**Dimroth condenser for NS 29/32 flasks**

**Who needs it and why**
- Teaching and research laboratories boil solvents for hours. A water-cooled reflux condenser returns the vapour to the flask as liquid.
- Users watch the reflux and count the returning drops.

**What it must do**
- Condense 600 W of ethanol vapour with 1 L/min of water at 15 °C.
- Lose no more than 0.2 bar of water pressure at that flow. Supply pressure stays below 0.5 bar.
- Return liquid without washing the joint grease into the flask.
- Stay open at the top, or take a drying tube.

**Fits and limits**
- Below: flask socket NS 29/32. Above: drying tube with an NS 29/32 cone. Both to ISO 383: 29.2 mm at the wide end, taper 1:10, 32 mm long.
- Bought NS 29 joint clips at both joints.
- Soft hoses of 9 mm bore. Their connections sit at least 180 mm above the flask's rim, clear of the heater, and reach no more than 65 mm from the axis.
- Height up to 420 mm; body up to 45 mm across, with 100 mm free for a stand clamp.
- Dry mass up to 270 g.

**Use and environment**
- Vapour up to 180 °C; autoclave at 121 °C.
- Water, ethanol, acetone and common acids. Nothing may leach into the sample.
- Stuck hoses get pulled off by hand, with about 35 N.

**Volume and cost**
- 2,000 a year.
- Works cost up to €40; tooling up to €3,000 in all.

**Maker**
- A laboratory glassworks with grinding, kilns, flame benches, cutting, glass lathes and printing. Suppliers offer pressed glass, threaded glass, plastic and metal fittings, seals, tube and rod.

The designer's answer:

**What the boiling flask demands**

Condensing 600 W warms 1 L/min of water by about 9 K, so the mean difference to ethanol at 78 °C is near 59 K. With 310 cm² of cooled surface, the heat transfer needed is 600 / (0.031 × 59) = about 330 W/m²K. The 1.2 mm wall of a 7 mm glass tube alone passes about 800 W/m²K, which leaves room for the liquid films on both sides.

The other loads are 0.5 bar in the coolant, cold water beside vapour at 180 °C, and 35 N on a hose connection. The user has to see the drops, and solvent and acid touch every face on the vapour side. Borosilicate glass 3.3 suits all of that and expands little, so every piece is made of it; its stress between cold water and hot vapour is still open.

**One fused body, or a coil that comes out**

A removable coil would be easier to clean. It needs a threaded head, a cap and seals that meet hot solvent. Those parts and their fitting work against the €40 aim, and a seal between water and sample can leak. I fuse everything into one body. The price is that no brush reaches between the turns, so the user cleans with solvent and soaking.

**Getting the water down and back up**

The hoses must stay well above the flask, so both water connections go near the top. Water has to travel to the bottom of the coil and return.

- A return tube between coil and jacket costs coil diameter. Even in a 45 mm body, with similar gaps, the helix shrinks to about 26 mm outside.
- Two interleaved helices give no more wound length in the same height at the same spacing, and lose the surface of a straight tube.
- A straight tube inside the coil leaves a 31 mm helix in a 40 mm jacket and adds about 54 cm² of its own. This wins.

Water enters the upper barb, falls through the central tube and climbs the helix, sweeping air ahead of it. At 1 L/min it moves at 1 m/s, fast enough to carry bubbles down the straight part.

This layout also settles the heat movement. A straight tube held rigidly at both ends, 165 K colder than the jacket, could see 64,000 × 3.3e-6 × 165 = 35 MPa. Glass is allowed 7 MPa for long loads. Here both tube ends meet the jacket within 28 mm of height, and the lower end of the coil hangs free.

The gradient through the glass is not settled. If all 165 K lay across the tube's wall, the stress would be 35 / (2 × 0.8) = 22 MPa. The liquid films take part of that; how much, and the stress at the ring seals, must be worked out before release.

**Sizing the coil and its jacket**

The cooling tube is 7 × 1.2 mm, with a 4.6 mm bore. Its length is about 1.4 m, so the straight-pipe loss at 1 L/min is 0.04 × 1,415 / 4.6 × 503 Pa = 0.06 bar. Curvature and ends bring the estimate to 0.09 bar. A 3.5 mm bore would exceed 0.2 bar.

The coil makes 14 turns and a little more at 11.2 mm pitch, on a 12 mm centreline radius. That leaves 4.1 mm between turns and 2.9 mm to the jacket. A 45 mm jacket would open the outer gap to more than 5 mm, where vapour can slip past the cold glass.

The jacket is 40 × 1.6 mm, and thicker only round the barbs. A 2.5 mm wall throughout would add about 54 g and break the mass limit.

**Tails that the bench can bend**

The coil's tails turn in other planes than the helix. Our bending needs a radius and a straight between bends of at least 1.5 tube diameters, 10.5 mm. So the tails are separate lengths, fused on where a flame can reach.

The outlet climbs round the central tube and turns square to the wall. If the central tube stood on the axis, only 0.6 mm would separate them. Standing 2 mm off the axis, it clears the outlet by 1.9 mm and the coil by 3 mm along its straight part. The bottom bend dives inside the coil's outline, loops round and meets the central tube about 20 mm below the coil.

Bending stretches the outer wall from 1.2 to about 0.9 mm (1.2 × 10.5 / 14). At 0.5 bar the hoop stress there is about 0.13 MPa.

**Where the drops leave**

Liquid on the coil runs to the lowest point of the loop. A solid nib, 7 mm long, gathers it there, 3 mm off the axis, so the drops fall through the open cone. Liquid on the wall runs to a 7 mm drip tip below the ground face, clear of the grease. The narrowest bore is 20.1 mm. Ethanol vapour at 600 W passes it at about 1.4 m/s, slow enough for drops to fall.

**Two tapers that must survive the flame**

Cone and socket are tooled hot from tube, annealed and ground, because hot tooling alone doesn't give a sealing taper. Each keeps a long shank. The seam lies 42 mm above the cone's ground face and 25 mm below the socket's, which keeps the flame away from finished surfaces. The drip tip and neck are each narrower than the end of the cone's taper beside them, and the room under the socket's taper is wider than its small end, so the wheel can run out.

**Ring seals and barbs**

Each end of the cooling tube butts on the jacket from inside. The wall is melted onto it from outside and blown through. Fillets of 1.2 mm inside and 3 mm outside soften the corners, and a funnel opens from 4.6 to 10 mm.

Screwed plastic hose fittings would spare the user a broken barb, but add threaded glass, caps and seals to the cost. I fuse on glass barbs, with ridges rolled on the lathe and the knee worked in the flame. Pressed barbs would need moulds, and the tooling money doesn't allow that. Both barbs point down so that hoses hang without a kink. Their rounded crests measure 11.4 mm for the 9 mm hose.

With a 1.6 mm wall at the barbs, a side load of 20 N on one of them would put about 14 MPa into the jacket, and the 35 N pull 8 MPa. Long loads may reach 7 MPa. So the jacket swells there to 43 mm outside, with a 3.1 mm wall that thins to about 2.6 mm where the upper barb's root meets the shoulder. If the stress falls with only the 1.5th power of the wall, the side load gives 14 × (1.6 / 2.6)^1.5 = 6.8 MPa and the pull 3.9 MPa. The band adds about 24 g. The lathe gathers it from the soft tube, pushed together over a graphite core that keeps the bore.

**Stock and order of assembly**

We buy only tube and rod; clips and hoses are the user's.

1. Fuse outlet and bottom bend to the bare coil. Lower the central tube through it, fuse its foot, then add the nib.
2. Gather the jacket's thick band, then fuse the socket to its shoulder.
3. Slide the coil in through the jacket's open wide end, centre it on spacers and make both ring seals.
4. Fuse on the barbs while the seals are hot.
5. Remove the spacers and close the lower end with the cone.
6. Anneal the whole at 560 °C for 30 minutes. Check strain in polarised light, test for leaks and gauge both joints.

**Check against the brief**

- 600 W of ethanol: to be tested. The surface is about 310 cm².
- Water loss up to 0.2 bar: estimated at 0.09 bar, to be tested.
- Coolant up to 0.5 bar: met on stress, 0.13 MPa against 7 MPa; each coil is leak tested.
- Visible drops, kept off the grease: provided by clear glass, nib and drip tip; to be tested in use.
- Open top or drying tube: met, by an uncapped socket 26 mm wide at its narrowest.
- NS 29/32: met by the cone, missed by the socket. The socket's rounded rim takes about 0.8 mm of its 32 mm, so taper and rim must be carried up by that much.
- Joint clips: room is provided behind the cone's taper and the socket's bead; to be tested with bought clips.
- Hoses of 9 mm bore: crests stretch them by 27%; grip to be tested.
- Connections 180 mm above the flask: met, about 215 mm at the lower tip.
- Reach up to 65 mm: met, 60 mm.
- Height up to 420 mm: met, 377 mm. Body up to 45 mm: met, 43 mm round the barbs and 40 mm below.
- Clamp length 100 mm: met, about 170 mm below the lower barb's tip.
- Mass up to 270 g: 260 g as drawn, but not shown for the finished piece. The missing stops, the thicker band, the longer socket and the tube's wall tolerance must share the other 10 g.
- Vapour at 180 °C and autoclave: the design range is -20 to 200 °C; the gradient's stress is to be worked out, then the whole is to be tested, with all ports open in the autoclave.
- Solvents, acids and leaching: met for the liquids named, by glass of the best class against water (ISO 719) and acid (DIN 12116). Hydrofluoric and hot phosphoric acid are excluded.
- 35 N on a hose: the jacket at the barb's root is estimated at 3.9 MPa, below the 7 MPa for long loads; to be tested. A stuck hose is better cut off.
- Volume of 2,000: suits lathe and flame work without moulds.
- Works cost and tooling: not costed. One fused body, stock tube and no moulds serve them, but bench time and jigs must still be priced against €40 and €3,000.

A side load of 20 N on a barb, at 6.8 MPa, comes close to what the jacket is allowed, and a barb that snaps cuts the hand on the hose. A wall a tenth thinner would bring 14 × (1.6 / 2.34)^1.5 = 7.9 MPa, so the band must be thickened where it runs into the shoulder.

Another weak spot is not cured and must be mended before release. The hanging coil weighs about 92 g full of water, and a sideways knock above roughly 12 times gravity may crack it and let water into the hot flask. The jacket needs stops that limit the swing of the coil's lower end but let it lengthen; their gap and shape have to be worked out and knock-tested, because glass that strikes glass can chip, and they must keep to their share of the 10 g left under the mass limit. The model doesn't have these stops yet.

Both loads are estimates to be tested. They come with a free coil end and a body without seals, and stay open until band and stops are drawn and proven.

design.py (build123d, millimetres) builds the pieces and their assembly, and ends with product, the parts list, where each made piece names the folder of its shop programs. Its other words: joins: how the copies of a body hold; order: each copy with the way it comes from, and how far; stands: false if it is held, hung or bolted down; mounted: what a wall, door or bench holds; yearly: how many are made in a year; spec: the ratings, loads, sizes and flows of such a product.

FILE: design.py
from math import acos, atan, atan2, ceil, cos, degrees, hypot, radians, sin, tan

from build123d import *


# Ground joints: NS 29/32 to ISO 383, taper 1:10
JOINT_D, JOINT_L, TAPER = 29.2, 32, 1 / 10
WIDE_R, SMALL_R = JOINT_D / 2, (JOINT_D - TAPER * JOINT_L) / 2
JOINT_WALL = 2
TIP_D, TIP_L, TIP_WALL = 24.5, 7, 2.2  # drip tip
BULGE_H, TUCK_H = 5, 3  # blends from the tapers into the necks
BEAD_D, BEAD_H = 36.5, 6.5
RIM_R = 0.8  # fire-polished edges

# Body
HEIGHT = 377
JACKET_D, LOW_NECK_D, TOP_NECK_D = 40, 26, 33
WALL = 1.6
LOW_SHOULDER, TOP_SHOULDER = (67, 75), (311.5, 322)  # from, to
BAND_D, BAND_Z = 43, (255, 262)  # the thicker wall round the barbs, and where it swells out
CONE_Z, THROAT_Z = TIP_L + JOINT_L, HEIGHT - JOINT_L
CONE_SHANK, SOCKET_SHANK = 42, 25  # keep the flame of the two body seams off the ground faces
CONE_SEAM_Z, SOCKET_SEAM_Z = CONE_Z + CONE_SHANK, THROAT_Z - SOCKET_SHANK
LOW_PORT_Z, TOP_PORT_Z = 277.5, 305.5

# Ring seals: each tube end butts on the wall, which is melted onto it from outside and blown through.
# They are drawn as they have flowed: a fillet on the vapour side, a funnel on the water side.
SEAL_FILLET = 1.2
ROOT_X, ROOT_D, ROOT_BORE, ROOT_FILLET = 25, 14, 10, 3  # the blown-out rim that takes the barb

# Barbs, for hose of 9 bore
BARB_R = 11
UPPER_BARB, LOWER_BARB = (10, 50, 6.5), (5, 58, 5)  # length before the bend, angle down, length from the bend to the olive
OLIVE_L, CREST_D, WAIST_D, NOSE_D, OLIVE_BORE = 14, 11.5, 10.2, 9.6, 6.2
CRESTS, CREST_BACK = (2.5, 8.3), 1.5

# Cooling tube: down the central tube, round the bottom bend, up the coil
# The bender can't run one bend into the next, so the coil's two tails are bent apart and fused on, square and in the open
TUBE_D = 7
TUBE_WALL = 1.2
BEND_R = CLAMP_L = 1.5 * TUBE_D  # the tightest bend, and the shortest straight between two bends
COIL_R, FULL_TURNS = 12, 14
PITCH = 11.2
CURL_ANGLE, CURL_TILT = 124, 35  # the outlet climbs round the central tube, then turns square to the wall
KNEE_ANGLE, KNEE_TILT, LOOP_TURN, LOOP_ANGLE = 85, 45, 35, 170  # the bottom bend dives inside the coil's outline
FOOT_TILT, FOOT_BEARING, ELBOW_R = 30, 307, 13
NIB_L, NIB_ROOT_D, NIB_NECK_D, NIB_DROP_D = 7, 4.6, 2.6, 3.8
SWING, CLIMB = radians(CURL_ANGLE - 90), radians(CURL_TILT)
REACH, SQUARING = BEND_R + BEND_R / sin(SWING), BEND_R * tan(acos(cos(SWING) * cos(CLIMB)) / 2)  # to the outlet's last corner, and from it
OUTLET_L = BEND_R / tan(SWING) - SQUARING
CURL_Z = LOW_PORT_Z - REACH * sin(CLIMB)
SEAL_X = REACH * cos(CLIMB) + SQUARING - COIL_R  # where both tubes meet the seals

# Profiles: (radius, height), or (radius, height, rounding)
LOW_SLANT, TOP_SLANT = (atan((JACKET_D - d) / 2 / (z1 - z0)) for d, (z0, z1) in ((LOW_NECK_D, LOW_SHOULDER), (TOP_NECK_D, TOP_SHOULDER)))
LOW_INSIDE, TOP_INSIDE = [z + WALL * tan(LOW_SLANT / 2) for z in LOW_SHOULDER], [z - WALL * tan(TOP_SLANT / 2) for z in TOP_SHOULDER]  # an even wall, except where the band runs out into the top shoulder
SEAM_R = JACKET_D / 2 - (SOCKET_SEAM_Z - TOP_SHOULDER[0]) * tan(TOP_SLANT)
SEAM_OUT, SEAM_IN = (SEAM_R, SOCKET_SEAM_Z), (SEAM_R - WALL / cos(TOP_SLANT), SOCKET_SEAM_Z)
CONE_TAPER = [(SMALL_R, TIP_L), (WIDE_R, CONE_Z)]
CONE_OUT = [(TIP_D / 2, 0, 1.2), (TIP_D / 2, TIP_L - 1, 1), *CONE_TAPER, (LOW_NECK_D / 2, CONE_Z + BULGE_H, 8),
            (LOW_NECK_D / 2, LOW_SHOULDER[0], 5), (JACKET_D / 2, LOW_SHOULDER[1], 14), (JACKET_D / 2, CONE_SEAM_Z)]
CONE_IN = [(TIP_D / 2 - TIP_WALL, 0, RIM_R), (TIP_D / 2 - TIP_WALL, TIP_L - 2, 8), (SMALL_R - JOINT_WALL, TIP_L + 2, 8),
           (WIDE_R - JOINT_WALL, CONE_Z - 1, 4), (LOW_NECK_D / 2 - WALL, CONE_Z + BULGE_H, 8), (LOW_NECK_D / 2 - WALL, LOW_INSIDE[0], 5 + WALL),
           (JACKET_D / 2 - WALL, LOW_INSIDE[1], 14 - WALL), (JACKET_D / 2 - WALL, CONE_SEAM_Z)]
JACKET_OUT = [(JACKET_D / 2, CONE_SEAM_Z), (JACKET_D / 2, BAND_Z[0], 14), (BAND_D / 2, BAND_Z[1], 14),
              (BAND_D / 2, TOP_SHOULDER[0], 16), SEAM_OUT]
JACKET_IN = [(JACKET_D / 2 - WALL, CONE_SEAM_Z), (JACKET_D / 2 - WALL, TOP_INSIDE[0], 14 - WALL), SEAM_IN]
SOCKET_TAPER = [(SMALL_R, THROAT_Z), (WIDE_R, HEIGHT, RIM_R)]
SOCKET_OUT = [SEAM_OUT, (TOP_NECK_D / 2, TOP_SHOULDER[1], 10), (TOP_NECK_D / 2, THROAT_Z - TUCK_H, 4), (SMALL_R + JOINT_WALL, THROAT_Z - 0.5, 2),
              (WIDE_R + JOINT_WALL - TAPER * BEAD_H / 2, HEIGHT - BEAD_H, RIM_R), (BEAD_D / 2, HEIGHT - BEAD_H, 1), (BEAD_D / 2, HEIGHT, 1.5)]
SOCKET_IN = [SEAM_IN, (TOP_NECK_D / 2 - WALL, TOP_INSIDE[1], 10), (TOP_NECK_D / 2 - WALL, THROAT_Z - TUCK_H - 0.5, 2.5), *SOCKET_TAPER]
FUNNEL = [(TUBE_D / 2 - TUBE_WALL, SEAL_X - 1), (TUBE_D / 2 - TUBE_WALL, SEAL_X + 1, 2), (ROOT_BORE / 2, ROOT_X - 2, 3), (ROOT_BORE / 2, ROOT_X)]
RIDGES = [point for s in CRESTS for point in ((WAIST_D / 2, s - CREST_BACK, 1), (CREST_D / 2, s, 1.5))]
OLIVE_OUT = [(WAIST_D / 2, 0), *RIDGES, (NOSE_D / 2, OLIVE_L, RIM_R)]
OLIVE_IN = [(OLIVE_BORE / 2, 0), (OLIVE_BORE / 2, OLIVE_L, RIM_R)]
NIB = [(0, -NIB_L), (NIB_DROP_D / 2, -NIB_L, 1.7), (NIB_DROP_D / 2, -NIB_L + 2.3, 1.5), (NIB_NECK_D / 2, -NIB_L / 2, 2),
       (NIB_NECK_D / 2, -1.2, 2), (NIB_ROOT_D / 2, 0.4)]


def turned(points):
    """A closed profile, turned about Z."""
    with BuildPart() as part:
        with BuildSketch(Plane.XZ) as sketch:
            Polygon(*[p[:2] for p in points], align=None)
            for r, z, rounding in (p for p in points if len(p) == 3):
                fillet(sketch.vertices().sort_by_distance((r, z, 0))[0], rounding)
        revolve(axis=Axis.Z)
    return part.part


def filled(points):
    """All that lies between a profile and its axis."""
    return turned([*points, (0, points[-1][1]), (0, points[0][1])])


def tube_section(plane):
    with BuildSketch(plane) as section:
        Circle(TUBE_D / 2)
        Circle(TUBE_D / 2 - TUBE_WALL, mode=Mode.SUBTRACT)
    return section.sketch


def tube(path):
    with BuildPart() as part:
        sweep(tube_section(Plane(path @ 0, z_dir=path % 0)), path)
    return part.part


def arc(start, heading, toward, angle):
    """The tightest bend, from start along heading and toward one side."""
    side = (toward - heading * heading.dot(toward)).normalized()
    return TangentArc(start, start + (heading * sin(radians(angle)) + side * (1 - cos(radians(angle)))) * BEND_R, tangent=heading)


def arc_to(before, heading):
    return arc(before @ 1, before % 1, heading, heading.get_angle(before % 1))


def straight(before, length):
    return Line(before @ 1, before @ 1 + (before % 1) * length)


def outlet_path():
    with BuildLine() as path:
        curl = arc(Vector(-COIL_R, 0, 0), Vector(0, -1, 0), Vector(cos(CLIMB), 0, sin(CLIMB)), CURL_ANGLE)
        arc_to(straight(curl, OUTLET_L), Vector(1, 0, 0))
    return path.wire()


def loop_path():
    """The bottom bend, from the coil's lower end at (0, COIL_R, 0)."""
    with BuildLine() as path:
        knee = arc(Vector(0, COIL_R, 0), Vector(1, 0, 0), Vector(0, -1, 0).rotate(Axis.X, KNEE_TILT), KNEE_ANGLE)
        leg = straight(knee, CLAMP_L)
        arc(leg @ 1, leg % 1, (knee.arc_center - knee @ 1).rotate(Axis((0, 0, 0), leg % 1), LOOP_TURN), LOOP_ANGLE)
    return path.wire()


def foot_path():
    """The central tube's foot, from the bottom bend until it stands upright."""
    loop = loop_path()
    with BuildLine() as path:
        heel = arc_to(loop, Vector(0, 0, 1).rotate(Axis.Y, FOOT_TILT).rotate(Axis.Z, FOOT_BEARING))
        arc_to(straight(heel, CLAMP_L), Vector(0, 0, 1))
    return path.wire()


# The coil ends where it brings the central tube square opposite the ports
FOOT, LOOP = foot_path() @ 1, loop_path().order_edges()[-1]
RISER_X, LOOP_SPIN = -hypot(FOOT.X, FOOT.Y), degrees(atan2(FOOT.Y, -FOOT.X))
COIL_ANGLE = 360 * FULL_TURNS + 90 - LOOP_SPIN
COIL_Z = CURL_Z - PITCH * COIL_ANGLE / 360
LOOP_AT = Location((0, 0, COIL_Z), (0, 0, LOOP_SPIN))
LOWEST = LOOP.arc_center + Vector(0, 0, -1).project_to_plane(Plane((0, 0, 0), z_dir=LOOP.normal())).normalized() * BEND_R
NIB_AT = LOOP_AT * Pos(LOWEST - (0, 0, TUBE_D / 2))


def central_path():
    foot = LOOP_AT * foot_path()
    with BuildLine() as path:
        add(foot)
        FilletPolyline(foot @ 1, (RISER_X, 0, TOP_PORT_Z), (SEAL_X, 0, TOP_PORT_Z), radius=ELBOW_R)
    return path.wire()


def barb_path(root, angle, neck):
    with BuildLine(Plane.XZ) as path:
        Line((0, 0), (root, 0))
        bend = JernArc((root, 0), (1, 0), BARB_R, -angle)
        Line(bend @ 1, bend @ 1 + (bend % 1) * neck)
    return path.wire()


def barb(path):
    """A bent tube that narrows evenly from the seal to the olive."""
    root, olive = (Plane(path @ t, x_dir=(0, 1, 0), z_dir=path % t) for t in (0, 1))
    with BuildPart() as part:
        for sizes, mode in (((ROOT_D, WAIST_D), Mode.ADD), ((ROOT_BORE, OLIVE_BORE), Mode.SUBTRACT)):
            for plane, d in zip((root, olive), sizes):
                with BuildSketch(plane):
                    Circle(d / 2)
            sweep(path=path, multisection=True, mode=mode)
        add(olive * turned(OLIVE_OUT + OLIVE_IN[::-1]))
    return part.part


def make_upper_barb():
    return barb(barb_path(*UPPER_BARB))


def make_lower_barb():
    return barb(barb_path(*LOWER_BARB))


def make_jacket():
    with BuildPart() as part:
        add(turned(JACKET_OUT + JACKET_IN[::-1]), rotation=(0, 0, 180))
        for z in (LOW_PORT_Z, TOP_PORT_Z):
            port = Plane((0, 0, z), x_dir=(0, 1, 0), z_dir=(1, 0, 0))
            for x, d, way, rounding in ((ROOT_X, ROOT_D, -1, ROOT_FILLET), (SEAL_X - 1, TUBE_D, 1, SEAL_FILLET)):  # outside, inside
                with BuildSketch(port.offset(x)):
                    Circle(d / 2)
                extrude(until=Until.NEXT, dir=(way, 0, 0))
                fillet(part.edges(Select.LAST).filter_by(GeomType.BSPLINE), rounding)
            add(port * filled(FUNNEL), mode=Mode.SUBTRACT)
            with BuildSketch(port):
                Circle(TUBE_D / 2 + SEAL_FILLET)
            extrude(amount=SEAL_X, mode=Mode.SUBTRACT)
    return part.part


def make_socket():
    return turned(SOCKET_OUT + SOCKET_IN[::-1])


def make_cone():
    return turned(CONE_OUT + CONE_IN[::-1])


def make_coil():
    turns = COIL_ANGLE / 360
    with BuildPart() as part:
        with BuildLine() as path:
            for n in range(ceil(turns)):
                Helix(PITCH, PITCH * min(1, turns - n), COIL_R, center=(0, 0, n * PITCH))
        sweep(tube_section(Plane.XZ.shift_origin((COIL_R, 0, 0))), path.wire(), is_frenet=True)
    return part.part


def make_coil_outlet():
    return tube(outlet_path())


def make_bottom_bend():
    return tube(loop_path())


def make_central_tube():
    return tube(central_path())


def make_drip_nib():
    with BuildPart() as part:
        add(turned([*NIB, (NIB_ROOT_D / 2, TUBE_D / 4), (0, TUBE_D / 4)]))
        add(NIB_AT.inverse() * LOOP_AT * make_bottom_bend(), mode=Mode.SUBTRACT)  # its root sits on the bend
        add(part.solids().sort_by(Axis.Z)[0], mode=Mode.REPLACE)
    return part.part


if __name__ == "__main__":
    assembly = Compound(children=[
        Location() * make_jacket(),  # Jacket-1
        Location() * make_socket(),  # Socket-1
        Location() * make_cone(),  # Cone-1
        LOOP_AT * Rot(0, 0, 90) * make_coil(),  # Coil-1
        Location((0, 0, CURL_Z)) * make_coil_outlet(),  # Coil outlet-1
        LOOP_AT * make_bottom_bend(),  # Bottom bend-1
        Location() * make_central_tube(),  # Central tube-1
        NIB_AT * make_drip_nib(),  # Drip nib-1
        Location((ROOT_X, 0, TOP_PORT_Z)) * make_upper_barb(),  # Upper barb-1
        Location((ROOT_X, 0, LOW_PORT_Z)) * make_lower_barb(),  # Lower barb-1
    ])

GLASS = "borosilicate glass 3.3"
INLET, OUTLET = Pos(ROOT_X, 0, TOP_PORT_Z) * barb_path(*UPPER_BARB), Pos(ROOT_X, 0, LOW_PORT_Z) * barb_path(*LOWER_BARB)
GRIP = [0, -JACKET_D / 2, HEIGHT / 2]
BARB_GRIP = INLET @ 0.5 + (0, -(ROOT_D + WAIST_D) / 4, 0)

product = {
    "name": "Dimroth condenser NS 29/32",
    "yearly": 2000,
    "pieces": {
        "Jacket": {"folder": "jacket", "material": GLASS, "finish": "clear"},
        "Socket": {"folder": "socket", "material": GLASS, "finish": "clear"},  # grinding leaves the taper matt white
        "Cone": {"folder": "cone", "material": GLASS, "finish": "clear"},  # grinding leaves the taper matt white
        "Coil": {"folder": "coil", "material": GLASS, "finish": "clear"},
        "Coil outlet": {"folder": "coil_outlet", "material": GLASS, "finish": "clear"},
        "Bottom bend": {"folder": "bottom_bend", "material": GLASS, "finish": "clear"},
        "Central tube": {"folder": "central_tube", "material": GLASS, "finish": "clear"},
        "Drip nib": {"folder": "drip_nib", "material": GLASS, "finish": "clear"},
        "Upper barb": {"folder": "upper_barb", "material": GLASS, "finish": "clear"},
        "Lower barb": {"folder": "lower_barb", "material": GLASS, "finish": "clear"}},
    "joins": [  # all fused in the flame and kept warm; the whole is then annealed as one at 560 C, the last step of every piece
        ["Coil outlet-1", "Coil-1", "weld"], ["Bottom bend-1", "Coil-1", "weld"],
        ["Central tube-1", "Bottom bend-1", "weld"], ["Drip nib-1", "Bottom bend-1", "weld"],
        ["Coil outlet-1", "Jacket-1", "weld"], ["Central tube-1", "Jacket-1", "weld"],  # ring seals
        ["Upper barb-1", "Jacket-1", "weld"], ["Lower barb-1", "Jacket-1", "weld"],
        ["Socket-1", "Jacket-1", "weld"], ["Cone-1", "Jacket-1", "weld"]],
    "order": [
        {"group": "insert", "steps": [
            {"put": ["Coil-1"]},
            {"put": ["Coil outlet-1"], "from": [0, -1, 0], "travel": 30},  # both tails go onto the bare coil
            {"put": ["Bottom bend-1"], "path": [[1, 2, 0], [0, 0, -30]]},
            {"put": ["Central tube-1"], "path": [[5.5, 2.75, 7], [0, 0, 220]]},  # down the coil; its seam lies 20 below it
            {"put": ["Drip nib-1"], "from": [0, 0, -1], "travel": 10}]},
        {"put": ["Jacket-1"]},
        {"put": ["Socket-1"], "from": [0, 0, 1], "travel": 20},
        {"put": ["@insert"], "path": [[-1, 0, 0], [0, 0, -240]]},  # centred on spacers; both ring seals are fused from outside, at the bare ports
        {"put": ["Upper barb-1", "Lower barb-1"], "from": [1, 0, 0], "travel": 20},  # while the seals are still hot
        {"put": ["Cone-1"], "from": [0, 0, -1], "travel": 30}],  # once the spacers are out; then the kiln, polariscope, leak test and joint gauges
    "stands": False, "mounted": ["Jacket-1"],  # a stand clamp grips the jacket
    "spec": {
        "size": [81.5, BAND_D, HEIGHT], "grams": 260, "bar": 0.5, "range_c": [-20, 200], "celsius": [-20, 200],  # bar: the coolant; the vapour room is vented
        "mates": [["Cone-1", "NS 29/32 cone"], ["Socket-1", "NS 29/32 socket"]],
        "wetted": ["Jacket-1", "Socket-1", "Cone-1", "Coil-1", "Coil outlet-1", "Bottom bend-1", "Central tube-1", "Drip nib-1", "Upper barb-1", "Lower barb-1"],
        "meets": ["water", "ethanol", "acetone", "acid", "autoclave"],  # acids other than hydrofluoric and hot phosphoric
        "flows": [
            {"of": "water", "bar": 0.5, "in": INLET @ 1 + (INLET % 1) * (OLIVE_L - 2), "out": OUTLET @ 1 + (OUTLET % 1) * (OLIVE_L - 2), "bore": 4.5},
            {"of": "vapour", "bar": 0, "in": [0, 0, 2], "out": [0, 0, HEIGHT - 2], "bore": 6}],
        "loads": [
            {"in": "Coil-1", "bar": 0.5},
            {"on": "Upper barb-1", "newtons": 35, "way": INLET % 1, "at": INLET @ 1}],  # a hose pulled off
        "acts": [  # hoses, clamp, clip and drying tube are moved by the hand; for them, grip names the glass that takes the force
            {"act": "lift", "mate": "bench", "from": 0, "to": 100, "grip": "Jacket-1", "at": GRIP,
             "by": ["weight"], "curve": [[0, 2.6], [100, 2.6]], "source": "worked"},
            {"act": "hose on barb", "mate": "hose 9 bore, one on each barb", "from": 0, "to": 18, "grip": "Upper barb-1", "at": BARB_GRIP,
             "by": ["wet hose stretched over two ridges"], "curve": [[0, 0], [2, 8], [6, 20], [8, 16], [12, 28], [14, 24], [18, 30]], "source": "worked"},
            {"act": "ground joint", "mate": "NS 29/32 socket of a clamped flask", "from": 0, "to": CONE_Z, "grip": "Jacket-1", "at": GRIP,
             "by": ["grease", "taper"], "curve": [[0, -2.6], [CONE_Z - 1, -2.6], [CONE_Z - 0.3, 1], [CONE_Z, 8]], "source": "estimated"},
            {"act": "twist to spread the grease", "mate": "NS 29/32 socket of a clamped flask", "from": 0, "to": 180, "grip": "Jacket-1", "at": GRIP,
             "by": ["grease"], "curve": [[0, 0], [5, 150], [30, 100], [180, 100]], "source": "estimated"},
            {"act": "close the stand clamp", "mate": "stand clamp with cork pads", "from": 0, "to": 3, "grip": "Jacket-1", "at": GRIP,
             "by": ["cork pads"], "curve": [[0, 0], [2, 0], [3, 20]], "source": "estimated"},
            {"act": "joint clip on", "mate": "NS 29 joint clip", "from": 0, "to": 20, "grip": "Cone-1", "at": [0, -LOW_NECK_D / 2, CONE_Z + BULGE_H + 2],
             "by": ["bought clip opening over the neck"], "curve": [[0, 0], [8, 15], [14, 0], [17, -5], [20, 0]], "source": "estimated"},
            {"act": "ground joint, drying tube into the socket", "mate": "NS 29/32 cone", "from": 0, "to": JOINT_L, "grip": "Socket-1",
             "at": [0, -BEAD_D / 2, HEIGHT - BEAD_H / 2], "by": ["grease", "taper"], "curve": [[0, 0], [JOINT_L - 0.5, 0], [JOINT_L, 5]], "source": "estimated"},
            {"act": "twist the joint free", "mate": "NS 29/32 socket of a clamped flask", "from": 0, "to": 30, "grip": "Jacket-1", "at": GRIP,
             "by": ["grease", "taper"], "curve": [[0, 0], [2, 300], [8, 120], [30, 100]], "source": "estimated"},
            {"act": "ground joint, lifted out", "mate": "NS 29/32 socket of a clamped flask", "from": 0, "to": CONE_Z, "grip": "Jacket-1", "at": GRIP,
             "by": ["grease", "weight"], "curve": [[0, 2.6], [0.2, 8], [1, 2.9], [CONE_Z, 2.6]], "source": "estimated"},
            {"act": "hose on barb, pulled off", "mate": "hose 9 bore, one on each barb", "from": 0, "to": 18, "grip": "Upper barb-1", "at": BARB_GRIP,
             "by": ["hose gripping behind two ridges"], "curve": [[0, 0], [2, 35], [6, 25], [8, 18], [12, 14], [18, 0]], "source": "estimated"},
            {"act": "lift full and invert to drain", "mate": "sink", "from": 0, "to": 100, "grip": "Jacket-1", "at": GRIP,
             "by": ["weight, with 26 mL of water"], "curve": [[0, 2.8], [100, 2.6]], "source": "worked"}]},
}
